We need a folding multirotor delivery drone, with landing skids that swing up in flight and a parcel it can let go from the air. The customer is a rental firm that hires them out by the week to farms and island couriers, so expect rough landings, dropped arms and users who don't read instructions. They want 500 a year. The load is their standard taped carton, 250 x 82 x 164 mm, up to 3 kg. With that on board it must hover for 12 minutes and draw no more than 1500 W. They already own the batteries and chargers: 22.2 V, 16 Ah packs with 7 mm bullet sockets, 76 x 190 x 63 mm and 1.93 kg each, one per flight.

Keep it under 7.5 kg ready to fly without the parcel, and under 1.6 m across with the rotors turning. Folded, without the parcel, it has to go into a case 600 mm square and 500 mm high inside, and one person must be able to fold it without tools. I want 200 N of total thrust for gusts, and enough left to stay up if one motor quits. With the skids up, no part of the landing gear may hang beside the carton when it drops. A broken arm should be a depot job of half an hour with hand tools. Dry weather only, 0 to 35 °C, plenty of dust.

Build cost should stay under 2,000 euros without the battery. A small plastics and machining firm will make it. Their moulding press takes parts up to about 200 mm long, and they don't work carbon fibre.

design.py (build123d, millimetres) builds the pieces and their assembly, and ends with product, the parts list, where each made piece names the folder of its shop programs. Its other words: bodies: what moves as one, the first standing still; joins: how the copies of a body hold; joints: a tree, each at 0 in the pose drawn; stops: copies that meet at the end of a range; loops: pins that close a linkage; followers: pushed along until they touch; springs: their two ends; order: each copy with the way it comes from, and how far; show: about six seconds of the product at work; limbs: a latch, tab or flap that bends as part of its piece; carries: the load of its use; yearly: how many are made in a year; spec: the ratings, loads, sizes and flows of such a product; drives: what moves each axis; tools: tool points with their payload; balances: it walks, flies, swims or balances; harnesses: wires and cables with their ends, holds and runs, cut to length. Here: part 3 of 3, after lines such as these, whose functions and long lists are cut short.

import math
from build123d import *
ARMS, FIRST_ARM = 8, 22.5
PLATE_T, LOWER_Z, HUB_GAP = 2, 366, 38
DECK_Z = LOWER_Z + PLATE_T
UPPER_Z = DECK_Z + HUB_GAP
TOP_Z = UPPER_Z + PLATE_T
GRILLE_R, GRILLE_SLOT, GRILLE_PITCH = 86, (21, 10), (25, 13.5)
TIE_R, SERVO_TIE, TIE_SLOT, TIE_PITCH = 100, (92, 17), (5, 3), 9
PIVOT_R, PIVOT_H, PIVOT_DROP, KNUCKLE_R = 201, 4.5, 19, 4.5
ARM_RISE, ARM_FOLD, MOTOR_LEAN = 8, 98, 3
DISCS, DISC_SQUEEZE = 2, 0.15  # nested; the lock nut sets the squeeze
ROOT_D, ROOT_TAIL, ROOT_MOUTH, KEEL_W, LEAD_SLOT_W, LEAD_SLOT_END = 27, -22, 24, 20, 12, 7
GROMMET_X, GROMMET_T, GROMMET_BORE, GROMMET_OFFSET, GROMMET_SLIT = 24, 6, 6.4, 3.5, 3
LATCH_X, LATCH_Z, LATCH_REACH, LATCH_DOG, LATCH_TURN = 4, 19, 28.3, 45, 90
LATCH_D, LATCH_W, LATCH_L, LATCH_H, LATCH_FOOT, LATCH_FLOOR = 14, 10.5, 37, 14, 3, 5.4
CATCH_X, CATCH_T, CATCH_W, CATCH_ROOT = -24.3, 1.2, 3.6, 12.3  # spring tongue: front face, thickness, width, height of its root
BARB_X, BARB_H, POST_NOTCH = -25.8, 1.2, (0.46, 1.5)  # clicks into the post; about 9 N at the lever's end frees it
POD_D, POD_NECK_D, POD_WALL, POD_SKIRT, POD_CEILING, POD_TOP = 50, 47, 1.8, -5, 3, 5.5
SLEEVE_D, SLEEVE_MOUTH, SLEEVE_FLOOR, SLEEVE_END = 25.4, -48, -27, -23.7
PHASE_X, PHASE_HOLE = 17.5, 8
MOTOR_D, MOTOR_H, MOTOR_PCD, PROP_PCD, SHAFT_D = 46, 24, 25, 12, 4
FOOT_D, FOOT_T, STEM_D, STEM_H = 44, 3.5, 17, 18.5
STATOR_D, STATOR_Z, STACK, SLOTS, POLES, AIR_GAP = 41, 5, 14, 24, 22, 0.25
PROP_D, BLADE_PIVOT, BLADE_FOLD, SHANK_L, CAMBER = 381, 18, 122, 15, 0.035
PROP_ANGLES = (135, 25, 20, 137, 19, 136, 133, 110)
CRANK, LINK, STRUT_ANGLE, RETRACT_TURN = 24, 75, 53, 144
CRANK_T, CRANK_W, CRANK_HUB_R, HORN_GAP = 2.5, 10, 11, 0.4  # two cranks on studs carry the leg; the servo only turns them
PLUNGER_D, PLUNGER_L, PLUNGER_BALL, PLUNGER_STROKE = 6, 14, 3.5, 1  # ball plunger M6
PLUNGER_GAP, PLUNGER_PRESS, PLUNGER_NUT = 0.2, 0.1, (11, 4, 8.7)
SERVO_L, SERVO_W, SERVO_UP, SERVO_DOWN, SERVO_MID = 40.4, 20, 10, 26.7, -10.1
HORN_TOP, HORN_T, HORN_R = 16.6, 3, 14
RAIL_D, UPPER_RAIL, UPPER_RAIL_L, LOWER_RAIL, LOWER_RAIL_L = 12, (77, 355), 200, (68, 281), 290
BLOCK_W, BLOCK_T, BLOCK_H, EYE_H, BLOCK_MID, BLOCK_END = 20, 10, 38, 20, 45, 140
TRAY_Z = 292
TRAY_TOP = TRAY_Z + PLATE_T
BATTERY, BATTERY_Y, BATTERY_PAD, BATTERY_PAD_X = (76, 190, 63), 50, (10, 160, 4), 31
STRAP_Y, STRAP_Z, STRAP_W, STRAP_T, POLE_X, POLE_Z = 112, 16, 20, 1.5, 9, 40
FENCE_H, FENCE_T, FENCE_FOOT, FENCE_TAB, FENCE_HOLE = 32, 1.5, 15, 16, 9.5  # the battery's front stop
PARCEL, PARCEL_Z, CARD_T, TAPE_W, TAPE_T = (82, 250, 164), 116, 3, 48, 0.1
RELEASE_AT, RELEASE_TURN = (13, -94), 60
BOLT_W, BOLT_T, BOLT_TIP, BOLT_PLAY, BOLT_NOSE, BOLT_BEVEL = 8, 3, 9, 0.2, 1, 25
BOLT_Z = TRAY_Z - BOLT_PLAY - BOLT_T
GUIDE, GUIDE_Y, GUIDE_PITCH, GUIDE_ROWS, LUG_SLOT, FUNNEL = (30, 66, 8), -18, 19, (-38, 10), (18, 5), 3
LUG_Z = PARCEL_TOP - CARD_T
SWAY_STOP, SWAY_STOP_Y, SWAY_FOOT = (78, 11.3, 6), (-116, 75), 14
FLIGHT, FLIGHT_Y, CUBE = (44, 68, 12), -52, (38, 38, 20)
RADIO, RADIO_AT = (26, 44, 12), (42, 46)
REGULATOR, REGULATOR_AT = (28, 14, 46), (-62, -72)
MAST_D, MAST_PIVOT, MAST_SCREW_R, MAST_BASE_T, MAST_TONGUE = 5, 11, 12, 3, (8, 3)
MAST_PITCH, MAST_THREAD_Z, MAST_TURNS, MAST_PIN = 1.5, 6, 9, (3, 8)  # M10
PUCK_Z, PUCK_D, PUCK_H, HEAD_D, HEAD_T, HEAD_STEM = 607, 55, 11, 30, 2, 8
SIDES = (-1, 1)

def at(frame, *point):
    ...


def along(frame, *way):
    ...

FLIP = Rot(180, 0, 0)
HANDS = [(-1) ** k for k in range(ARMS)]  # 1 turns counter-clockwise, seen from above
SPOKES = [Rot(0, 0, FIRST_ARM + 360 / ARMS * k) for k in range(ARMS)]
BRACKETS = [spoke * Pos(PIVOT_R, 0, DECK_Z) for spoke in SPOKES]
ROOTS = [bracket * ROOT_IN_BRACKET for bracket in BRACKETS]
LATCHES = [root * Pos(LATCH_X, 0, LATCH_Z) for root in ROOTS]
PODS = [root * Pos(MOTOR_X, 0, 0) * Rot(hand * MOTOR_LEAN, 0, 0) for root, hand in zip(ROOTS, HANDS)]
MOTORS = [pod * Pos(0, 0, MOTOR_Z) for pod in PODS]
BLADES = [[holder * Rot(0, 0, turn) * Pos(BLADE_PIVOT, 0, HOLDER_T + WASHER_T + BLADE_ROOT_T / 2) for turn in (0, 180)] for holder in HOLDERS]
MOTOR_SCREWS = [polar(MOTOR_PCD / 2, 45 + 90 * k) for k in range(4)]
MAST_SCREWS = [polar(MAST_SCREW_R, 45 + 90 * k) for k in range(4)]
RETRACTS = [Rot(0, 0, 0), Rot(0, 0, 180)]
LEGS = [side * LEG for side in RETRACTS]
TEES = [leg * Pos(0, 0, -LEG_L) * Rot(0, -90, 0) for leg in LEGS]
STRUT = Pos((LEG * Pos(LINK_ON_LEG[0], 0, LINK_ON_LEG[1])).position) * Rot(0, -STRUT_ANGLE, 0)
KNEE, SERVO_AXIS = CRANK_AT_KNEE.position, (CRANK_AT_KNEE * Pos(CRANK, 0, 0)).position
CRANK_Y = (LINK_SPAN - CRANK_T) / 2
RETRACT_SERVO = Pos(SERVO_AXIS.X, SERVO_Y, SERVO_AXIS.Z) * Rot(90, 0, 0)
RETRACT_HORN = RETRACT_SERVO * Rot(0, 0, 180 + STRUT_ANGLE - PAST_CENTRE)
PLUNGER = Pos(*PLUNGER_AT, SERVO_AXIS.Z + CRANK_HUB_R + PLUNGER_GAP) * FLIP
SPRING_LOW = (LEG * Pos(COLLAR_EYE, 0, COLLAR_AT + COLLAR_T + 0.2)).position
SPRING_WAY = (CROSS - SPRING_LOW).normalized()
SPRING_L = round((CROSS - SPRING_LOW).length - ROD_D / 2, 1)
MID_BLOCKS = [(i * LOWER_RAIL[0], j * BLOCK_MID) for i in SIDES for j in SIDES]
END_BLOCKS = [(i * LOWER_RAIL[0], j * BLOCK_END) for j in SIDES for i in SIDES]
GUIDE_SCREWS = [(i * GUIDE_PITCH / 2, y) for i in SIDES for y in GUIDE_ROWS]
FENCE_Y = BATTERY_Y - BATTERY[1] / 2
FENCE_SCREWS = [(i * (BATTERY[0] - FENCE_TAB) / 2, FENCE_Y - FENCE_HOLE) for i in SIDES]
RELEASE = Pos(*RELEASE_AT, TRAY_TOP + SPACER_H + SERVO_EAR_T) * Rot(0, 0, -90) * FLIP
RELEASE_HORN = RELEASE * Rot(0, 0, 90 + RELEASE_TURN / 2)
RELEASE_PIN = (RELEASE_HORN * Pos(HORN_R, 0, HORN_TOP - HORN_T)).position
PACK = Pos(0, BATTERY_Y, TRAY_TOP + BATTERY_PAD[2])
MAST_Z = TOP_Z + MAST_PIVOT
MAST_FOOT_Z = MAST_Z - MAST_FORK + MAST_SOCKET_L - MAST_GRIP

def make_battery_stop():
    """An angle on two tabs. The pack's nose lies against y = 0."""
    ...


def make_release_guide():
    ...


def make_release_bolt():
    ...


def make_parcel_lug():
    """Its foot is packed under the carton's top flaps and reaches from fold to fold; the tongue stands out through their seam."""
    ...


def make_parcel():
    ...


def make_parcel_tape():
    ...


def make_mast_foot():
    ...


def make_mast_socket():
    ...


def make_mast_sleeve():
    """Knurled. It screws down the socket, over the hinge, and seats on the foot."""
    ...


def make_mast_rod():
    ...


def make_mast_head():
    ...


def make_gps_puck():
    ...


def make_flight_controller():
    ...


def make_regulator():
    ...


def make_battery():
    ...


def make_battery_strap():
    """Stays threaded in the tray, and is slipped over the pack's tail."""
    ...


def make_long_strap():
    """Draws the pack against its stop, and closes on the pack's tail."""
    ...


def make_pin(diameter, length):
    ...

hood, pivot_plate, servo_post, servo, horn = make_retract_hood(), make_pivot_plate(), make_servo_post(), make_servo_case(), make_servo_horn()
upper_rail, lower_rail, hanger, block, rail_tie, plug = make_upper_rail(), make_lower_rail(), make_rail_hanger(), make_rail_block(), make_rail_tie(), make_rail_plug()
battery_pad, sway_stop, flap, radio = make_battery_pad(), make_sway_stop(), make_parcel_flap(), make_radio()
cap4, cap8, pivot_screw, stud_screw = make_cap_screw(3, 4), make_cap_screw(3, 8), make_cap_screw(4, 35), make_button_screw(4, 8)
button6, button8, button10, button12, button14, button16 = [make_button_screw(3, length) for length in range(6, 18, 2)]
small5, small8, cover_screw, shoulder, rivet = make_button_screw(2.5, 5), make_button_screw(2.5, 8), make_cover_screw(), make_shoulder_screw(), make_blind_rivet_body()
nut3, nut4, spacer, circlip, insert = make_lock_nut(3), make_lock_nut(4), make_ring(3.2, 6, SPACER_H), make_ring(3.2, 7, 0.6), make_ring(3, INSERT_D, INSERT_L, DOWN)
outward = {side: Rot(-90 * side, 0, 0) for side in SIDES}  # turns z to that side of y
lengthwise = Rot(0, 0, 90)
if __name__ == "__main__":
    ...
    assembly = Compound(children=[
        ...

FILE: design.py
        *[Pos(x, y, TRAY_TOP) * button10 for x, y in MID_BLOCKS + END_BLOCKS],  # Block screw
        *[Pos(0, s * BLOCK_END, TRAY_Z) * rail_tie for s in SIDES],  # Rail tie
        *[Pos(s * LOWER_RAIL[0], -LOWER_RAIL_L / 2, LOWER_RAIL[1]) * lengthwise * lower_rail for s in SIDES],  # Lower rail
        *[Pos(i * LOWER_RAIL[0], s * LOWER_RAIL_L / 2, LOWER_RAIL[1]) * outward[s] * plug for s in SIDES for i in SIDES],  # Rail plug
        *[Pos(s * BATTERY_PAD_X, BATTERY_Y - 8, TRAY_TOP) * battery_pad for s in SIDES],  # Battery pad
        PACK * make_battery(),  # Battery-1
        Pos(0, STRAP_Y, TRAY_Z) * make_battery_strap(),  # Battery strap-1
        PACK * Pos(0, -BATTERY[1] / 2 - FENCE_T, STRAP_Z) * outward[1] * make_long_strap(),  # Long strap-1
        Pos(0, FENCE_Y, TRAY_TOP) * make_battery_stop(),  # Battery stop-1
        *[Pos(x, y, TRAY_TOP + FENCE_T) * button10 for x, y in FENCE_SCREWS],  # Battery stop screw
        *[Pos(x, y, TRAY_Z) * FLIP * nut3 for x, y in FENCE_SCREWS],  # Battery stop nut
        RELEASE * servo,  # Release servo-1
        RELEASE_HORN * horn,  # Release horn-1
        Pos(RELEASE_PIN) * cap4,  # Crank pin-1
        Pos(0, 0, BOLT_Z) * make_release_bolt(),  # Release bolt-1
        Pos(0, 0, TRAY_Z) * make_release_guide(),  # Release guide-1
        *[Pos(x, y, TRAY_TOP) * button10 for x, y in GUIDE_SCREWS],  # Guide screw
        *[Pos(0, y + SWAY_STOP[2] / 2, TRAY_Z) * outward[-1] * sway_stop for y in SWAY_STOP_Y],  # Sway stop
        Pos(0, 0, PARCEL_Z) * make_parcel(),  # Parcel-1
        Pos(0, 0, PARCEL_Z) * make_parcel_tape(),  # Parcel tape-1
        *[Rot(0, 0, turn) * Pos(0, 0, LUG_Z) * flap for turn in (0, 180)],  # Parcel flap
        Pos(0, 0, LUG_Z) * make_parcel_lug(),  # Parcel lug-1
        Pos(0, FLIGHT_Y, TOP_Z) * make_flight_controller(),  # Flight controller-1
        Pos(-RADIO_AT[0], RADIO_AT[1], TOP_Z) * radio,  # Receiver-1
        Pos(*RADIO_AT, TOP_Z) * radio,  # Telemetry radio-1
        Pos(*REGULATOR_AT, TRAY_TOP) * make_regulator(),  # Regulator-1
        Pos(0, 0, TOP_Z) * make_mast_foot(),  # Mast foot-1
        *[Pos(x, y, UPPER_Z) * FLIP * small5 for x, y in MAST_SCREWS],  # Foot screw
        Pos(0, 0, MAST_Z) * make_mast_socket(),  # Mast socket-1
        Pos(0, -MAST_PIN[1] / 2, MAST_Z) * outward[1] * make_pin(*MAST_PIN),  # Mast pin-1
        Pos(0, 0, MAST_Z) * make_mast_sleeve(),  # Mast sleeve-1
        Pos(0, 0, MAST_FOOT_Z) * make_mast_rod(),  # Mast rod-1
        Pos(0, 0, PUCK_Z) * make_mast_head(),  # Mast head-1
        Pos(0, 0, PUCK_Z) * make_gps_puck(),  # GPS puck-1
    ])


def copies(name, count, group=0):
    """The names of that many copies, in the group-th set of them."""
    return [f"{name}-{group * count + n + 1}" for n in range(count)]


def each(k, *names):
    return [f"{name}-{k + 1}" for name in names]


def blades(k):
    return copies("Blade CCW" if HANDS[k] > 0 else "Blade CW", 2, k // 2)


def put(names, way=None, travel=30, frame=Pos()):
    step = {"put": [names] if isinstance(names, str) else names}
    return step | {"from": along(frame, *way), "travel": travel} if way else step


def m3(start, end, male=False):
    return {"male": male, "d": 3, "pitch": 0.5, "from": list(start), "to": list(end)}


def made(material, finish, *names):
    return {name: {"folder": name.lower().replace(" ", "_"), "material": material, "finish": finish} for name in names}


def bought(what, *names, **more):
    return {name: {"bought": what, **more} for name in names}


def screws(what, *names):
    """Those in metal threads without a lock nut go in with medium thread locker."""
    return bought(what, *names, finish="blackened steel")


ABOVE, BELOW, FRONT, REAR, OUT, IN = (0, 0, 1), (0, 0, -1), (0, -1, 0), (0, 1, 0), (1, 0, 0), (-1, 0, 0)
MOTOR = "brushless outrunner motor 4114, 400 KV, 22.2 V 500 W, shaft 4"
SERVO = "hobby servo standard 60 g, digital, 180 deg, 2 N m, with tapped 14 mm aluminium horn"
DETENT = "ball plunger M6 x 14, slot, steel, 7 to 14 N"
CARTON = "taped carton 250 x 82 x 164 with its goods"

PIECES = {
    **made("phenolic laminate", "#262626 plastic", "Lower plate", "Upper plate", "Lid", "Tray", "Rail tie"),
    **made("phenolic laminate", "#302e2b plastic", "Leg tube", "Upper rail", "Lower rail"),
    **bought("carbon fibre tube 22 x 20 x 322, 60 GPa lengthwise, slotted and drilled to drawing", "Arm tube", material="carbon fibre", finish="#262626 plastic", grams=33),
    **bought("carbon fibre tube 16 x 14 x 416, 60 GPa lengthwise", "Skid tube", material="carbon fibre", finish="#262626 plastic", grams=31),
    **made("PA6-GF30", "#3b3934 plastic", "Hinge bracket", "Fold stop", "Arm root", "Latch", "Motor pod", "Skid tee"),
    **made("PA6-GF30", "#2a2a2a plastic", "Blade CCW", "Blade CW"),
    **made("aluminium 6061-T6", "dark grey anodised", "Lid tab", "Hub pillar", "Pivot plate", "Servo post", "Idler crank", "Knee rod", "Cross bar", "Link bar",
           "Leg clamp", "Stop rod", "Spring collar", "Rail hanger", "Rail block", "Rail eye", "Eye ring", "Mast foot", "Mast socket", "Mast sleeve"),
    **made("aluminium 6061-T6", "aluminium", "Blade holder", "Blade clamp", "Latch sleeve", "Damper sleeve", "Mast head", "Mast rod"),
    **made("aluminium 5052-H32", "dark grey anodised", "Retract hood", "Battery stop"),
    **made("aluminium A380", "#3b3934 paint", "Pod cover"),
    **made("stainless steel 303", "stainless steel", "Idler stud", "Blade bush"),
    **made("stainless steel 304", "stainless steel", "Release bolt", "Leg spring"),
    **made("acetal (POM)", "#55554f plastic", "Leg bush", "Release guide"),
    **made("silicone", "#3a3836 plastic", "Skid buffer", "Thermal pad"),
    **made("rubber EPDM", "black rubber", "Motor damper", "Lead grommet"),
    **made("ABS", "black plastic", "Battery pad", "Sway stop"),
    **made("acetal (POM)", "white plastic", "Parcel lug"),
    **made("FR4", "black", "Power board", "Speed controller", "Retract board"),
    **bought(MOTOR, "Motor base", material="aluminium", finish="dark grey anodised", grams=17, threads=[m3((x, y, 0), (x, y, FOOT_T)) for x, y in MOTOR_SCREWS]),
    **bought(MOTOR, "Motor stator", material="copper on silicon steel", finish="copper", grams=80),
    **bought(MOTOR, "Motor bearing", material="bearing steel", finish="steel", grams=3),
    **bought(MOTOR, "Motor magnets", material="steel and neodymium", finish="#4a4840 paint", grams=40),
    **bought(MOTOR, "Motor bell", material="aluminium and steel", finish="dark grey anodised", grams=15,
             threads=[m3((0, s * PROP_PCD / 2, MOTOR_H), (0, s * PROP_PCD / 2, STEM_H + 0.8)) for s in SIDES]),
    **bought(MOTOR, "Motor circlip", material="spring steel", finish="blackened steel", grams=0.1),
    **bought(SERVO, "Retract servo", "Release servo", material="pa6, glass-filled", finish="black plastic", grams=59),
    **bought(SERVO, "Retract horn", "Release horn", material="aluminium", finish="dark grey anodised", grams=4, threads=[m3((HORN_R, 0, HORN_TOP - HORN_T), (HORN_R, 0, HORN_TOP))]),
    **bought(DETENT, "Plunger body", material="mild steel", finish="blackened steel", grams=2.36,
             threads=[{"male": True, "d": PLUNGER_D, "pitch": 1, "from": [0, 0, -PLUNGER_L], "to": [0, 0, 0]}]),
    **bought(DETENT, "Plunger ball", material="hardened steel", finish="hardened steel", grams=0.175),
    **bought("lithium polymer pack 6S 22.2 V 16 Ah 15C with protection board, thermistor and 7 mm anti-spark sockets", "Battery", material="lithium polymer", finish="#1f3f86 plastic", grams=1930),
    **bought("hook-and-loop strap 20 x 350", "Battery strap", material="fabric", finish="black fabric", grams=8),
    **bought("hook-and-loop strap 20 x 600", "Long strap", material="fabric", finish="black fabric", grams=14),
    **bought("flight controller with gyroscopes, accelerometers and barometer, 5 V 2.5 W", "Flight controller", material="ABS", finish="black plastic", grams=73),
    **bought("radio control receiver 2.4 GHz with built-in aerials, S.Bus, 5 V 0.5 W", "Receiver", material="ABS", finish="black plastic", grams=14),
    **bought("telemetry radio with built-in aerial, 5 V 0.5 W", "Telemetry radio", material="ABS", finish="black plastic", grams=18),
    **bought("fused regulator 22.2 V to 5 V 3 A with voltage sensor and status lamp", "Regulator", material="aluminium", finish="#5a564b paint", grams=28),
    **bought("GPS and compass puck 55 mm with safety switch, 5 V 0.3 W", "GPS puck", material="ABS", finish="#c9c9c4 plastic", grams=33),
    **bought(CARTON, "Parcel", material="card", finish="#d39a66 paint", grams=2985, prop=True),
    **bought(CARTON, "Parcel flap", material="card", finish="#d39a66 paint", grams=5, prop=True),
    **bought(CARTON, "Parcel tape", material="gummed paper", finish="#d5d2bb paint", grams=5, prop=True),
    **bought("shoulder screw 4 x 6, M3, 12.9", "Knee screw", "Link screw", material="alloy steel 12.9", finish="blackened steel", grams=1.7, threads=[m3((0, 0, -1.5), (0, 0, -7), True)]),
    **bought("blind rivet ISO 15977 3 x 8, dome head, set in 3.7", "Root rivet", "Pod rivet", material="aluminium AlMg3.5", finish="aluminium", grams=0.16, set=True),  # drawn without its mandrel
    **bought("aluminium round spacer M3 x 5.5, plain, outside 6", "Spacer", material="aluminium", finish="aluminium", grams=0.3),

    **bought("tube plug, round, for tube 12 x 1", "Rail plug", material="TPE", finish="#4a473f plastic", grams=0.5),
    **screws("ISO7380 M2.5x5", "Foot screw"),
    **screws("ISO7380 M2.5x8", "Pillar screw"),
    **screws("ISO7380 M3x6", "Lid screw", "Hood screw"),
    **screws("ISO7380 M3x8", "Motor screw", "Post screw", "Stop screw", "Tray screw"),
    **screws("ISO7380 M3x10", "Lower screw", "Cheek screw", "Cross screw", "Hanger screw", "Block screw", "Guide screw", "Battery stop screw"),
    **screws("ISO7380 M3x12", "Blade screw", "Tee screw"),
    **screws("ISO7380 M3x14", "Latch screw", "Spacer screw"),
    **screws("ISO7380 M3x16", "Holder screw"),
    **screws("ISO7380 M4x8", "Stud screw"),
    **screws("ISO4762 M3x4", "Crank pin", "Drive pin"),
    **screws("ISO4762 M3x8", "Upper screw", "Servo screw", "Pinch screw"),
    **screws("ISO4762 M4x35", "Pivot screw"),
    **bought("TAPPING 2.2x9.5", "Cover screw", finish="zinc steel"),
    **bought("ISO10511 M3", "Spacer nut", "Cheek nut", "Tee nut", "Battery stop nut"),
    **bought("CLINCH M3", "Hood nut"),
    **bought("CLINCH M6", "Plunger nut"),
    **bought("INSERT M3x6", "Bracket insert", "Root insert"),
    **bought("ISO2338 3x8", "Mast pin"),
    **bought("ISO10511 M4", "Pivot nut"),
    **bought("aluminium round spacer 4.2 x 6.35 x 12.7, plain", "Pivot spacer", material="aluminium", finish="aluminium", grams=0.6),
    **bought("disc spring DIN 2093 A, 8 x 4.2 x 0.4, 210 N", "Pivot disc spring", material="spring steel 51CrV4", finish="blackened steel", grams=0.11, flexible=True),
    **bought("nylon shim washer 5.2 x 10 x 0.5", "Blade washer", material="PA6", finish="white plastic", grams=0.03),
    **bought("curved spring washer 5.2 x 10 x 0.2, one wave, 14 N at a height of 0.6", "Blade spring washer",
             material="spring steel", finish="steel", grams=0.09, flexible=True),  # drawn as a flat ring of its working height
    **bought("wave spring washer 6.2 x 9 x 0.15, three waves, 15 N at a height of 0.6", "Latch washer",
             material="spring steel", finish="steel", grams=0.04, flexible=True),  # drawn as a flat ring of its working height
    **bought("hardened ground shaft 6 h6 x 70", "Leg shaft", material="hardened shaft steel", finish="steel", grams=15.5),
}

BODIES, STOWED = {"hub": ["Lower plate-1"]}, {}
JOINS, JOINTS, STOPS, LOOPS, SPRINGS, LIMBS, FOLLOWERS, DRIVES = [], [], [], [], [], [], [], []
BRACKET_STEPS, ARM_STEPS, LEG_STEPS = [], [], []

for k, (hinge, arm, head) in enumerate(zip(BRACKETS, ROOTS, PODS)):
    n = k + 1
    rotor = each(k, "Motor bell", "Motor magnets", "Motor circlip")
    fixed = each(k, "Motor base", "Motor stator") + copies("Motor bearing", 2, k)
    washers, dampers, rivets = copies("Blade washer", 4, k), copies("Motor damper", 2, k), copies("Root rivet", 2, k)
    sleeves, pads = copies("Damper sleeve", 4, k), copies("Thermal pad", 2, k)
    bushes, bows = copies("Blade bush", 2, k), copies("Blade spring washer", 2, k)
    low_inserts, top_inserts = copies("Bracket insert", 2, k), copies("Bracket insert", 2, ARMS + k)
    BODIES[f"arm {n}"] = (each(k, "Arm root", "Arm tube", "Lead grommet", "Motor pod", "Pod cover", "Speed controller", "Latch sleeve", "Latch screw", "Latch washer", "Root insert", "Pod rivet", "Pivot spacer")
                          + fixed + dampers + sleeves + pads + rivets + copies("Cover screw", 4, k) + copies("Motor screw", 4, k))
    BODIES[f"latch {n}"] = [f"Latch-{n}"]
    BODIES[f"rotor {n}"] = rotor + each(k, "Blade holder", "Blade clamp") + washers + bushes + bows + copies("Holder screw", 2, k) + copies("Blade screw", 2, k)
    JOINS += [[f"Arm tube-{n}", f"Arm root-{n}", "glue"], [f"Arm tube-{n}", f"Motor pod-{n}", "glue"], *[[name, other, "stake"] for name in rivets for other in each(k, "Arm root", "Arm tube")],
              *[[f"Pod rivet-{n}", other, "stake"] for other in each(k, "Motor pod", "Arm tube")], [f"Lead grommet-{n}", f"Arm tube-{n}", "press"],
              [f"Root insert-{n}", f"Arm root-{n}", "press"], *[[name, f"Hinge bracket-{n}", "press"] for name in low_inserts + top_inserts],  # pressed in hot
              *[[pad, f"Speed controller-{n}", "glue"] for pad in pads]]  # the pads are adhesive on that side
    stowed = {f"latch {n}": LATCH_TURN, f"rotor {n}": HANDS[k] * (90 - PROP_ANGLES[k]), f"blade {n}a": 88, f"blade {n}b": -88}
    STOWED |= stowed
    JOINTS += [{"name": f"fold {n}", "type": "hinge", "on": "hub", "moves": f"arm {n}", "at": at(hinge, 0, 0, PIVOT_H), "axis": along(hinge, *REAR),
                "range": [0, ARM_FOLD], "after": stowed, "holds_by": each(k, "Latch", "Hinge bracket")},
               {"name": f"latch {n}", "type": "hinge", "on": f"arm {n}", "moves": f"latch {n}", "at": at(LATCHES[k], 0, 0, LATCH_FOOT), "axis": along(arm, *ABOVE),
                "range": [0, LATCH_TURN], "holds_by": each(k, "Latch washer", "Latch")},
               {"name": f"rotor {n}", "type": "hinge", "on": f"arm {n}", "moves": f"rotor {n}", "at": at(MOTORS[k], 0, 0, STEM_H / 2), "axis": along(head, 0, 0, HANDS[k])}]
    for letter, name, place, friction in zip("ab", blades(k), BLADES[k], washers[2:]):
        BODIES[f"blade {n}{letter}"] = [name]
        JOINTS.append({"name": f"blade {n}{letter}", "type": "hinge", "on": f"rotor {n}", "moves": f"blade {n}{letter}", "at": at(place, 0, 0, 0),
                       "axis": along(place, *ABOVE), "range": [-BLADE_FOLD, BLADE_FOLD], "holds_by": [friction, name]})
    STOPS += [{"joint": f"fold {n}", "at": 0, "between": each(k, "Arm root", "Hinge bracket")}, {"joint": f"latch {n}", "at": 0, "between": each(k, "Latch", "Hinge bracket")}]
    DRIVES.append({"joint": f"rotor {n}", "by": each(k, "Motor stator", "Motor magnets"), "rated": 0.35, "peak": 0.53, "speed": 42000, "brake": False})
    LIMBS.append({"name": f"catch {n}", "of": f"Latch-{n}", "at": at(LATCHES[k], CATCH_X + CATCH_T / 2, 0, CATCH_ROOT), "axis": along(arm, *FRONT), "range": [0, 4],
                  "box": [[BARB_X - 0.2, -CATCH_W / 2 - 0.2, LATCH_FOOT - 0.2], [CATCH_X + CATCH_T + 0.3, CATCH_W / 2 + 0.2, CATCH_ROOT]]})
    FOLLOWERS.append({"joint": f"catch {n}", "between": [f"catch {n}", f"Hinge bracket-{n}"], "toward": -1})
    BRACKET_STEPS += [{"group": f"bracket {n}", "steps": [put(f"Hinge bracket-{n}"), put(low_inserts, BELOW), put(top_inserts, ABOVE)]}, put(f"@bracket {n}", ABOVE)]
    ARM_STEPS += [
        {"group": f"arm {n}", "steps": [
            put(f"Arm tube-{n}"), put(f"Lead grommet-{n}", IN, 60, arm), put(f"Arm root-{n}", IN, 60, arm), put(f"Root insert-{n}", ABOVE, 15, arm),
            put(rivets[0], FRONT, 15, arm), put(rivets[1], REAR, 15, arm), put(f"Motor pod-{n}", OUT, 40, arm), put(f"Pod rivet-{n}", ABOVE, 15, head),
            put(dampers[0], ABOVE, 30, head), put(fixed + rotor, ABOVE, 30, head),
            *[put(names, BELOW, 30, head) for names in (dampers[1], sleeves, copies("Motor screw", 4, k), f"Speed controller-{n}", pads, f"Pod cover-{n}", copies("Cover screw", 4, k))],
            *[put(names, ABOVE, 30, head) for names in (f"Blade holder-{n}", bushes, washers[:2], blades(k), washers[2:], bows, f"Blade clamp-{n}", copies("Holder screw", 2, k), copies("Blade screw", 2, k))]]},
        put(f"@arm {n}", OUT, 60, arm), put(f"Pivot spacer-{n}", BELOW, 15, arm), *[put(name, FRONT, 15, hinge) for name in copies("Pivot disc spring", DISCS, k)],
        put(f"Pivot screw-{n}", FRONT, 45, hinge), put(f"Pivot nut-{n}", REAR, 15, hinge),
        *[put(name, ABOVE, 30, arm) for name in each(k, "Latch", "Latch washer", "Latch sleeve", "Latch screw")]]

for k, (side, leg, foot) in enumerate(zip(RETRACTS, LEGS, TEES)):
    n, axis = k + 1, along(side, *FRONT)
    pair = {name: copies(name, 2, k) for name in ("Pivot plate", "Leg bush", "Link bar", "Cross screw", "Knee screw", "Link screw", "Skid buffer", "Servo post", "Post screw", "Stop screw",
                                                  "Idler crank", "Idler stud", "Stud screw", "Eye ring")}
    BODIES[f"horn {n}"] = each(k, "Retract horn", "Drive pin")
    BODIES[f"crank {n}"] = each(k, "Knee rod") + pair["Idler crank"] + pair["Knee screw"]
    BODIES[f"detent {n}"] = each(k, "Plunger ball")
    BODIES[f"link {n}"] = each(k, "Cross bar") + pair["Link bar"] + pair["Cross screw"]
    BODIES[f"leg {n}"] = each(k, "Leg clamp", "Pinch screw", "Leg shaft", "Leg tube", "Spring collar", "Skid tee", "Tee screw", "Tee nut", "Skid tube") + pair["Link screw"] + pair["Skid buffer"]
    JOINS += [[f"Leg shaft-{n}", f"Leg clamp-{n}", "glue"],  # retaining compound
              [f"Leg clamp-{n}", f"Leg tube-{n}", "clamp"], [f"Spring collar-{n}", f"Leg tube-{n}", "glue"], [f"Skid tee-{n}", f"Leg tube-{n}", "glue"],
              *[[name, f"Skid tube-{n}", "press"] for name in pair["Skid buffer"]], *[[a, b, "press"] for a, b in zip(pair["Leg bush"], pair["Pivot plate"])],
              [f"Skid tee-{n}", f"Skid tube-{n}", "clamp"], *[[name, f"Retract hood-{n}", "glue"] for name in pair["Eye ring"]],
              *[[name, f"Retract hood-{n}", "press"] for name in copies("Hood nut", 4, k) + each(k, "Plunger nut")]]  # the nuts are clinched
    JOINTS += [{"name": f"retract {n}", "type": "hinge", "on": "hub", "moves": f"horn {n}", "at": at(side * RETRACT_SERVO, 0, 0, SERVO_UP), "axis": axis, "range": [0, RETRACT_TURN], "lifted": True},
               {"name": f"crank {n}", "type": "hinge", "on": "hub", "moves": f"crank {n}", "at": at(side, SERVO_AXIS.X, -CRANK_Y, SERVO_AXIS.Z), "axis": axis},
               {"name": f"knee {n}", "type": "hinge", "on": f"crank {n}", "moves": f"link {n}", "at": at(side, KNEE), "axis": axis},
               {"name": f"leg {n}", "type": "hinge", "on": "hub", "moves": f"leg {n}", "at": at(leg, 0, 0, 0), "axis": axis},
               {"name": f"detent {n}", "type": "slide", "on": "hub", "moves": f"detent {n}", "at": at(side * PLUNGER, 0, 0, 0), "axis": ABOVE,
                "range": [-PLUNGER_PRESS, PLUNGER_STROKE - PLUNGER_PRESS]}]
    FOLLOWERS.append({"joint": f"detent {n}", "between": [f"Plunger ball-{n}", pair["Idler crank"][0]], "toward": -1})
    STOPS.append({"joint": f"retract {n}", "at": 0, "between": [pair["Link bar"][0], f"Stop rod-{n}"]})
    LOOPS += [{"type": "slot", "between": [f"crank {n}", f"horn {n}"], "at": at(side * RETRACT_HORN, HORN_R, 0, HORN_TOP + CRANK_T / 2), "axis": axis, "along": along(side * RETRACT_HORN, *OUT)},
              {"between": [f"link {n}", f"leg {n}"], "at": at(side * STRUT, 0, 0, 0), "axis": axis}]
    SPRINGS.append({"copy": f"Leg spring-{n}", "from": [f"leg {n}", at(side, SPRING_LOW)], "to": [f"link {n}", at(side, SPRING_LOW + SPRING_WAY * SPRING_L)]})
    DRIVES.append({"joint": f"retract {n}", "by": each(k, "Retract servo", "Retract horn"), "rated": 0.65, "peak": 2, "speed": 120, "brake": False})

    def both(*names, travel=25, frame=side):
        return [put(pair[name][j], way, travel, frame) for name in names for j, way in enumerate((FRONT, REAR))]

    pair["Cheek screw"] = [copies("Cheek screw", 2, 2 * k + j) for j in range(2)]
    LEG_STEPS += [
        {"group": f"linkage {n}", "steps": [
            put(each(k, "Retract servo", "Retract horn")), put(pair["Servo post"], REAR, 40, side), put(copies("Servo screw", 4, k), FRONT, 30, side),
            put(f"Drive pin-{n}", FRONT, 15, side), put(pair["Idler crank"][0], FRONT, 20, side), put(f"Knee rod-{n}", BELOW, 30, side), put(pair["Idler crank"][1], REAR, 20, side),
            *both("Link bar", "Knee screw"), put(f"Cross bar-{n}", OUT, 30, side), *both("Cross screw"),
            put(f"Leg clamp-{n}", IN, 60, side), *both("Link screw"), put(f"Leg shaft-{n}", FRONT, 80, side), *both("Leg bush", "Pivot plate"),
            put(f"Stop rod-{n}", IN, 80, side), *both("Stop screw", "Idler stud"),
            {"group": f"hood {n}", "steps": [put(f"Retract hood-{n}"), put(copies("Hood nut", 4, k), BELOW, 45), put(f"Plunger nut-{n}", ABOVE)]}, put(f"@hood {n}", ABOVE, 50, side),
            put(pair["Post screw"], ABOVE, 20, side), *both("Cheek screw"),
            *[put(copies("Cheek nut", 2, 2 * k + j), way, 6.5, side) for j, way in enumerate((REAR, FRONT))], *both("Stud screw", "Eye ring"),
            put(each(k, "Plunger body", "Plunger ball"), ABOVE)]},
        put(f"@linkage {n}", BELOW, 40), put(copies("Hood screw", 4, k), ABOVE, 50),
        {"group": f"skid {n}", "steps": [
            put(f"Leg tube-{n}"), put(f"Spring collar-{n}", ABOVE, 160, leg), put(f"Skid tee-{n}", BELOW, 40, leg), put(f"Skid tube-{n}", FRONT, 240, leg),
            put(f"Tee nut-{n}", ABOVE, 15, foot), put(f"Tee screw-{n}", IN, 20, foot), *both("Skid buffer", travel=35)]},
        put(f"@skid {n}", BELOW, 60, leg), put(f"Pinch screw-{n}", FRONT, 20, leg), put(f"Leg spring-{n}", OUT, 20, leg)]

BODIES |= {"release crank": ["Release horn-1", "Crank pin-1"], "bolt": ["Release bolt-1"], "parcel": ["Parcel-1", "Parcel tape-1", "Parcel lug-1", *copies("Parcel flap", 2)],
           "mast": each(0, "Mast socket", "Mast pin", "Mast rod", "Mast head", "GPS puck"), "mast lock": ["Mast sleeve-1"]}
MAST_FREE = {"mast lock": 360 * MAST_TURNS}
JOINS += [*[[name, "Lid-1", "glue"] for name in each(0, "Flight controller", "Receiver", "Telemetry radio")],  # foam tape
          *[[name, "Tray-1", "glue"] for name in ["Regulator-1", *copies("Battery pad", 2), *copies("Sway stop", 2)]],
          *[[name, "Battery-1", "tie"] for name in each(0, "Battery strap", "Long strap")],  # hook-and-loop straps round the battery and its tray or stop
          ["Long strap-1", "Battery stop-1", "glue"],  # stays on the stop when it is opened
          *[[name, f"Lower rail-{j % 2 + 1}", "press"] for j, name in enumerate(copies("Rail plug", 4))],
          ["Mast pin-1", "Mast socket-1", "press"], ["Mast rod-1", "Mast socket-1", "glue"], ["Mast rod-1", "Mast head-1", "glue"], ["GPS puck-1", "Mast head-1", "glue"]]
JOINTS += [{"name": "release", "type": "hinge", "on": "hub", "moves": "release crank", "at": at(RELEASE, 0, 0, SERVO_UP), "axis": ABOVE, "range": [0, RELEASE_TURN]},
           {"name": "bolt", "type": "slide", "on": "hub", "moves": "bolt", "at": [0, GUIDE_Y, BOLT_Z + BOLT_T / 2], "axis": FRONT},
           {"name": "drop", "type": "slide", "on": "hub", "moves": "parcel", "at": [0, 0, BOLT_Z], "axis": BELOW, "range": [0, PARCEL_Z - 1], "comes_out": True},  # a free fall
           {"name": "mast", "type": "hinge", "on": "hub", "moves": "mast", "at": [0, 0, MAST_Z], "axis": REAR, "range": [0, 92], "after": MAST_FREE, "holds_by": ["Mast sleeve-1", "Mast foot-1"]},
           {"name": "mast lock", "type": "screw", "on": "mast", "moves": "mast lock", "at": [0, 0, MAST_Z + MAST_THREAD_Z], "axis": ABOVE, "pitch": MAST_PITCH, "range": [0, 360 * MAST_TURNS]}]
FOLLOWERS.append({"joint": "drop", "between": ["Parcel lug-1", "Release bolt-1"], "toward": 1})  # the parcel hangs on the bolt, and falls when it is drawn
LOOPS.append({"type": "slot", "between": ["bolt", "release crank"], "at": [RELEASE_PIN.X, RELEASE_PIN.Y, BOLT_Z + 1], "axis": ABOVE, "along": OUT})
STOPS.append({"joint": "mast", "at": 0, "between": ["Mast socket-1", "Mast foot-1"]})
DRIVES.append({"joint": "release", "by": ["Release servo-1", "Release horn-1"], "rated": 0.65, "peak": 2, "speed": 120, "brake": False})


def stack(k, names):
    return [put(copies("Spacer", 4, k), ABOVE), put(names, ABOVE, 50), put(copies("Spacer screw", 4, k), BELOW), put(copies("Spacer nut", 4, k), ABOVE)]


ORDER = [
    put("Lower plate-1"),
    put(copies("Hub pillar", 4), ABOVE), put(copies("Pillar screw", 4), BELOW), *stack(0, "Power board-1"), *LEG_STEPS,
    put(copies("Rail hanger", 4), BELOW), put(copies("Upper rail", 2), FRONT, 210), put(copies("Hanger screw", 4), ABOVE),
    {"group": "tray", "steps": [
        put("Tray-1"), put("Battery stop-1", ABOVE), put(copies("Battery stop screw", 2), ABOVE), put(copies("Battery stop nut", 2), BELOW),
        *stack(1, "Retract board-1"), *stack(2, ["Release servo-1"]),
        {"group": "guide", "steps": [put("Release guide-1"), put("Release bolt-1", ABOVE)]}, put("@guide", BELOW), put(copies("Guide screw", 4), ABOVE),
        {"group": "release crank", "steps": [put("Release horn-1"), put("Crank pin-1", ABOVE)]}, put("@release crank", BELOW),
        put(copies("Rail block", 4) + copies("Rail eye", 4), BELOW), put(copies("Lower rail", 2), FRONT, 300), put(copies("Rail tie", 2), ABOVE), put(copies("Block screw", 8), ABOVE),
        put(copies("Rail plug", 2), FRONT), put(copies("Rail plug", 2, 1), REAR), put(copies("Sway stop", 2), BELOW), put(copies("Battery pad", 2) + ["Regulator-1"], ABOVE)]},
    put("@tray", BELOW, 110), put(copies("Tray screw", 4), BELOW, 12),
    *BRACKET_STEPS, put(copies("Fold stop", ARMS), BELOW), put(copies("Lower screw", 2 * ARMS), BELOW),  # the stops would bar the upper rails' way
    {"group": "upper plate", "steps": [put("Upper plate-1"), put(copies("Lid tab", ARMS), BELOW), put(copies("Lid screw", ARMS), ABOVE)]},
    put("@upper plate", ABOVE), put(copies("Upper screw", 2 * ARMS) + copies("Pillar screw", 4, 1), ABOVE), *ARM_STEPS,
    {"group": "lid", "steps": [
        put("Lid-1"), put("Mast foot-1", ABOVE), put(copies("Foot screw", 4), BELOW), put("Mast socket-1", ABOVE), put("Mast pin-1", REAR), put("Mast sleeve-1", ABOVE, 40),
        *[put(name, ABOVE) for name in each(0, "Mast rod", "Mast head", "GPS puck")], put(each(0, "Flight controller", "Receiver", "Telemetry radio"), ABOVE)]},
    put("@lid", ABOVE), put(copies("Lid screw", ARMS, 1), ABOVE),
    put("Battery-1", REAR, 210), *[{"put": [name], "in_place": "threaded"} for name in each(0, "Long strap", "Battery strap")],
    {"group": "parcel", "steps": [put("Parcel-1"), put("Parcel lug-1", ABOVE), *[put(name, ABOVE) for name in copies("Parcel flap", 2)], {"put": ["Parcel tape-1"], "in_place": "wound"}]},
    put("@parcel", BELOW, 60),  # the servo draws the bolt for it, and shuts it afterwards
]


def socket(unit, by, place, out, row):
    return {"on": f"{unit}-1", "by": by, "at": list(place), "out": list(out), "row": list(row)}


def flight_socket(pins, way, offset):
    """A socket in the front or a side of the flight controller's carrier. The front ones are plugged once the lid is on."""
    place = (offset, FLIGHT_Y - FLIGHT[1] / 2) if way == FRONT else (way[0] * FLIGHT[0] / 2, FLIGHT_Y + offset)
    return socket("Flight controller", f"JST GH {pins}", (*place, SOCKET_Z), way, OUT if way == FRONT else REAR) | ({"after": "@lid"} if way == FRONT else {})


def on_board(name, ref, **more):
    return {"board": name, "ref": ref, **more}


def tie(name, place, way, **more):
    return {"tie": name, "at": list(place), "along": list(way), **more}


def taped(name, place, way):
    return {"by": "tape", "on": name, "at": list(place), "along": list(way)}


def lead(name, after, start, end, via, size, cores, cover=None, pins=None, **holds):
    """A harness of two ends. cores: net, colour, amps. pins: their places at the second end, if not pin for pin."""
    return {"name": name, "after": after, "ends": {"a": start, "b": end}, "holds": holds,
            "runs": [{"via": ["a", *via, "b"]} | ({"cover": cover} if cover else {})],
            "wires": [[net, f"a.{pin}", f"b.{pins[pin - 1] if pins else pin}", f"{size} silicone {colour}", amps] for pin, (net, colour, amps) in enumerate(cores, 1)]}


def servo_lead(name, after, servo, frame, ref, pulse, supply, amps, via, **holds):
    outlet = {"on": servo, "by": "lead", "at": at(frame, SERVO_MID - SERVO_L / 2, 0, 4 - SERVO_DOWN), "out": along(frame, *IN), "row": along(frame, *REAR), "pitch": 1.7}
    return lead(name, after, outlet, on_board("Retract board-1", ref, keyed="numbered sleeve"), via, "AWG24",
                [(pulse, "white", 0.01), (supply, "red", amps), ("GND", "black", amps)], "braid", **holds)


# Supply rails
#   VBAT   22.2 V from the protected battery, unfused; its plugs are the main switch: 70 A in hover, 180 A for seconds
#   ARM1 to ARM8   22.2 V through a 25 A fuse each on the power board, to the speed controllers
#   AUX1   22.2 V through the 2 A fuse of the power board, to the regulator
#   AUX2   22.2 V through the 3 A fuse of the power board, to the retract board
#   +5V    3 A from the regulator: flight controller, and through it GPS, receiver and telemetry, 0.8 A in all
#   +6V_A, +6V_B   3 A each from the retract board's converters: right leg and release, left leg
#   +12V, +3V3     0.1 A, made on the boards for their gate drivers and microcontrollers
# Motors and sensors
#   Each rotor motor: the speed controller in its pod, by the motor lead; power and command come by the arm lead
#   Leg servos and release servo: their own amplifiers, fed and timed by the retract board, by the servo leads
#   GPS and compass, receiver, telemetry radio: the flight controller, each by its own lead; gyroscopes and barometer are inside it
SOCKET_Z = TOP_Z + FLIGHT[2] / 2
GRILLE_BAR, GRILLE_IN, GRILLE_OUT = GRILLE_PITCH[1], GRILLE_R - GRILLE_PITCH[0] / 2, GRILLE_R + GRILLE_PITCH[0] / 2
REGULATOR_SIDE = (REGULATOR_AT[0] + REGULATOR[0] / 2, REGULATOR_AT[1])
RADIO_FRONT = RADIO_AT[1] - RADIO[1] / 2
UNDER_PLATE = LOWER_Z - 2
HARNESSES = []

# The arm lead is laid in the bare tube with its slit grommet clipped on; root and pod then go over its ends.
# Arm and motor leads are soldered with the controller outside the pod. Their slack lets it tilt down for the motor screws.
for k, (spoke, arm, head, motor) in enumerate(zip(SPOKES, ROOTS, PODS, MOTORS)):
    n = k + 1
    controller, fitted = f"Speed controller-{n}", f"Pivot nut-{n}"
    HARNESSES += [
        {"name": f"Arm lead {n}", "after": f"Lead grommet-{n}",
         "ends": {"power": on_board("Power board-1", f"J{10 + n}", after=fitted, out=along(spoke, *OUT), keyed="faces its own arm"),
                  "signal": on_board("Power board-1", f"J{20 + n}", after=fitted, keyed="faces its own arm"),
                  "controller": on_board(controller, "J1", out=along(head, *IN))},
         "holds": {"tie": tie("Lower plate-1", at(spoke, TIE_R, 0, DECK_Z + 3.4), along(spoke, *OUT), after=fitted),
                   "root": {"by": f"Lead grommet-{n}", "at": at(arm, GROMMET_X + GROMMET_T / 2, 0, -GROMMET_OFFSET), "along": along(arm, *OUT)}},
         "runs": [["power", 33, "tie"], ["signal", 55, at(spoke, 75, -12, DECK_Z + 6), "tie"],
                  {"via": ["tie", 146, at(spoke, 138, 16, DECK_Z + 14), at(arm, ROOT_TAIL, 0, -6), "root"], "cover": "braid"},
                  {"via": ["root", 325, at(head, SLEEVE_MOUTH, 0, -3), "controller"], "cover": "braid"}],
         "wires": [[f"ARM{n}>VBAT", "power.2", "controller.1", "AWG16 silicone red", 8.8], ["GND", "power.1", "controller.4", "AWG16 silicone black", 8.8],
                   [f"M{n}>PWM", "signal.1", "controller.2", "AWG26 silicone orange", 0.01], ["GND>SGND", "signal.2", "controller.3", "AWG26 silicone brown", 0.01]]},
        lead(f"Motor lead {n}", controller,
             {"on": f"Motor stator-{n}", "by": "lead", "at": at(motor, PHASE_X, 0, STATOR_Z - 1), "out": along(motor, *BELOW), "row": along(motor, *FRONT), "pitch": 2.4},
             on_board(controller, "J2", out=along(head, *OUT)), [31, at(head, PHASE_X, 0, POD_TOP)], "AWG18", [(f"PH{phase}", "black", 12) for phase in "ABC"])]

HARNESSES += [
    lead("Battery lead", "Power board-1", on_board("Power board-1", "J1"),
         socket("Battery", "bullet", at(PACK, 0, BATTERY[1] / 2, POLE_Z), REAR, IN) | {"pitch": 2 * POLE_X, "amps": 150, "mm2": 10, "after": "Battery-1"},  # 7 mm bullets, one male and one female
         [110, [0, 35, 393], "tie", 140, [0, 160, 380], [0, 184, 358]], "AWG8", [("VBAT", "red", 70), ("GND", "black", 70)], "braid",
         tie=tie("Lower plate-1", (0, GRILLE_OUT, DECK_Z + 6.7), REAR)),
    lead("Regulator feed", "@tray", on_board("Power board-1", "J3", keyed="numbered sleeve"), socket("Regulator", "lead", (*REGULATOR_SIDE, TRAY_TOP + 38), OUT, REAR) | {"pitch": 2},
         [65, [-10, -42, 392], "tie", 105, [-20, -98, 366], [-24, -88, 338]], "AWG24", [("AUX1", "red", 0.3), ("GND", "black", 0.3)], "braid",
         tie=tie("Lower plate-1", (-GRILLE_BAR, 4 - GRILLE_IN, DECK_Z + 1.9), FRONT)),
    lead("Retract feed", "@tray", on_board("Power board-1", "J4", keyed="numbered sleeve"), on_board("Retract board-1", "J1"),
         [65, [8, -42, 392], "tie", 105, [20, -98, 366], [46, -104, 335]], "AWG22", [("AUX2", "red", 1.5), ("GND", "black", 1.5)], "braid",
         tie=tie("Lower plate-1", (GRILLE_BAR, 4 - GRILLE_IN, DECK_Z + 2.2), FRONT)),
    servo_lead("Right servo lead", "@tray", "Retract servo-1", RETRACT_SERVO, "J3", "LEG1", "+6V_A", 1.2, [40, "tie", 135, [60, 2, 360], [56, -45, 350], [71, -71, 335]],
               tie=tie("Lower plate-1", (*SERVO_TIE, UNDER_PLATE), IN)),
    servo_lead("Left servo lead", "@tray", "Retract servo-2", RETRACTS[1] * RETRACT_SERVO, "J4", "LEG2", "+6V_B", 1.2, [40, "tie", 85, "left", 51, "right", 75, [58, -66, 345]],
               tie=tie("Lower plate-1", at(RETRACTS[1], *SERVO_TIE, UNDER_PLATE), OUT),
               left=taped("Lower plate-1", (-25, -54, UNDER_PLATE), OUT), right=taped("Lower plate-1", (25, -54, UNDER_PLATE), OUT)),
    servo_lead("Release servo lead", "Release servo-1", "Release servo-1", RELEASE, "J5", "BOLT", "+6V_A", 0.6, [82, [24, -54, 331], [44, -62, 339]]),
    lead("Motor commands", "@upper plate", flight_socket(10, FRONT, 0), on_board("Power board-1", "J2"), [120, [0, -100, 406], [0, -80, 399], [0, -35, 399]], "AWG28",
         [(f"M{k + 1}", "orange", 0.01) for k in range(ARMS)] + [("GND", "black", 0.01)] * 2, "braid"),
    lead("Avionics supply", "@upper plate", flight_socket(4, FRONT, -13), socket("Regulator", "lead", (*REGULATOR_SIDE, TRAY_TOP + 26), OUT, REAR) | {"pitch": 1.2},
         [85, [-10, -104, 395], [-7, -99, 367], "tie", 80, [-18, -64, 340]], "AWG26", [("+5V", "red", 0.8), ("VSENSE", "white", 0.01), ("GND", "black", 0.4), ("GND", "black", 0.4)], "braid",
         tie=tie("Lower plate-1", (-GRILLE_BAR, -4 - GRILLE_IN, UNDER_PLATE), REAR)),
    lead("Gear commands", "@upper plate", flight_socket(3, FRONT, 13), on_board("Retract board-1", "J2"),
         [85, [10, -104, 395], [7, -99, 367], "tie", 125, [28, -68, 348], [58, -98, 335]], "AWG28", [("GEAR", "white", 0.01), ("DROP", "grey", 0.01), ("GND", "black", 0.01)], "braid",
         tie=tie("Lower plate-1", (GRILLE_BAR, -4 - GRILLE_IN, UNDER_PLATE), REAR)),
    lead("GPS lead", "Flight controller-1", socket("GPS puck", "lead", (0, -PUCK_D / 2 - 5, PUCK_Z + 4), FRONT, OUT) | {"pitch": 0.9}, flight_socket(8, IN, 22),
         [85, [0, -42, PUCK_Z - 8], [0, -16, PUCK_Z - 26], "high", 77.5, "low", 122, [-16, -14, 438], [-38, -16, 422]], "AWG28",
         [("+5V", "red", 0.06), ("GPS_TX", "white", 0.01), ("GPS_RX", "green", 0.01), ("SCL", "yellow", 0.01), ("SDA", "blue", 0.01), ("SAFETY", "orange", 0.01), ("GND", "black", 0.06)], "braid", (1, 2, 3, 4, 5, 6, 8),
         high=tie("Mast rod-1", (0, -MAST_D / 2 - 2, PUCK_Z - 55), BELOW), low=tie("Mast rod-1", (0, -MAST_D / 2 - 2, MAST_Z + 56), BELOW)),
    lead("Receiver lead", "Flight controller-1", socket("Receiver", "JST GH 3", (-RADIO_AT[0], RADIO_FRONT, SOCKET_Z), FRONT, OUT), flight_socket(5, IN, 0),
         [39, "tape", 55], "AWG28", [("+5V", "red", 0.1), ("SBUS", "white", 0.01), ("GND", "black", 0.1)], "twisted", (1, 2, 5),
         tape=taped("Lid-1", (-50, -15, TOP_Z + 1.3), FRONT)),
    lead("Telemetry lead", "Flight controller-1", socket("Telemetry radio", "JST GH 4", (RADIO_AT[0], RADIO_FRONT, SOCKET_Z), FRONT, OUT), flight_socket(6, OUT, 0),
         [24, "tape", 65], "AWG28", [("+5V", "red", 0.1), ("TX", "white", 0.01), ("RX", "green", 0.01), ("GND", "black", 0.1)], "twisted", (1, 2, 3, 6),
         tape=taped("Lid-1", (RADIO_AT[0], -2, TOP_Z + 1.4), FRONT)),
]


def running(turns):
    return {f"rotor {k + 1}": 360 * turns for k in range(ARMS)}


product = {
    "name": "Folding delivery octocopter",
    "yearly": 500,
    "pieces": PIECES,
    "bodies": BODIES,
    "joins": JOINS,
    "joints": JOINTS,
    "stops": STOPS,
    "loops": LOOPS,
    "followers": FOLLOWERS,
    "limbs": LIMBS,
    "springs": SPRINGS,
    "drives": DRIVES,
    "balances": True,
    "tools": [{"on": "Release guide-1", "at": [0, 0, BOLT_Z], "payload_kg": 3}],
    "carries": [{"on": ["Release guide-1"], "newtons": 30}],
    "harnesses": HARNESSES,
    "order": ORDER,
    "show": [{"move": running(2), "seconds": 0.6, "steady": True},
             {"move": running(6) | {"retract 1": RETRACT_TURN, "retract 2": RETRACT_TURN}, "seconds": 1.2, "steady": True},
             {"move": running(10) | {"retract 1": 0, "retract 2": 0}, "seconds": 1.2, "steady": True},
             {"move": running(12) | {"release": RELEASE_TURN}, "seconds": 0.5, "steady": True},
             {"move": running(13), "seconds": 0.4, "steady": True},
             {"move": {joint: angle + running(14).get(joint, 0) for joint, angle in STOWED.items()} | MAST_FREE, "seconds": 1},
             {"move": {f"fold {k + 1}": ARM_FOLD for k in range(ARMS)} | {"mast": 90}, "seconds": 1.5}],
    # Without the parcel: airframe 4320 and battery 1930; avionics and release are estimated at 350.
    "spec": {"grams": 6600, "volts": 22.2, "watts": 1500, "run_hours": 0.2,
             "loads": [{"on": "Motor pod-1", "newtons": 25, "way": along(PODS[0], *ABOVE), "at": at(PODS[0], 0, 0, POD_TOP)}]},  # full thrust of one rotor
}
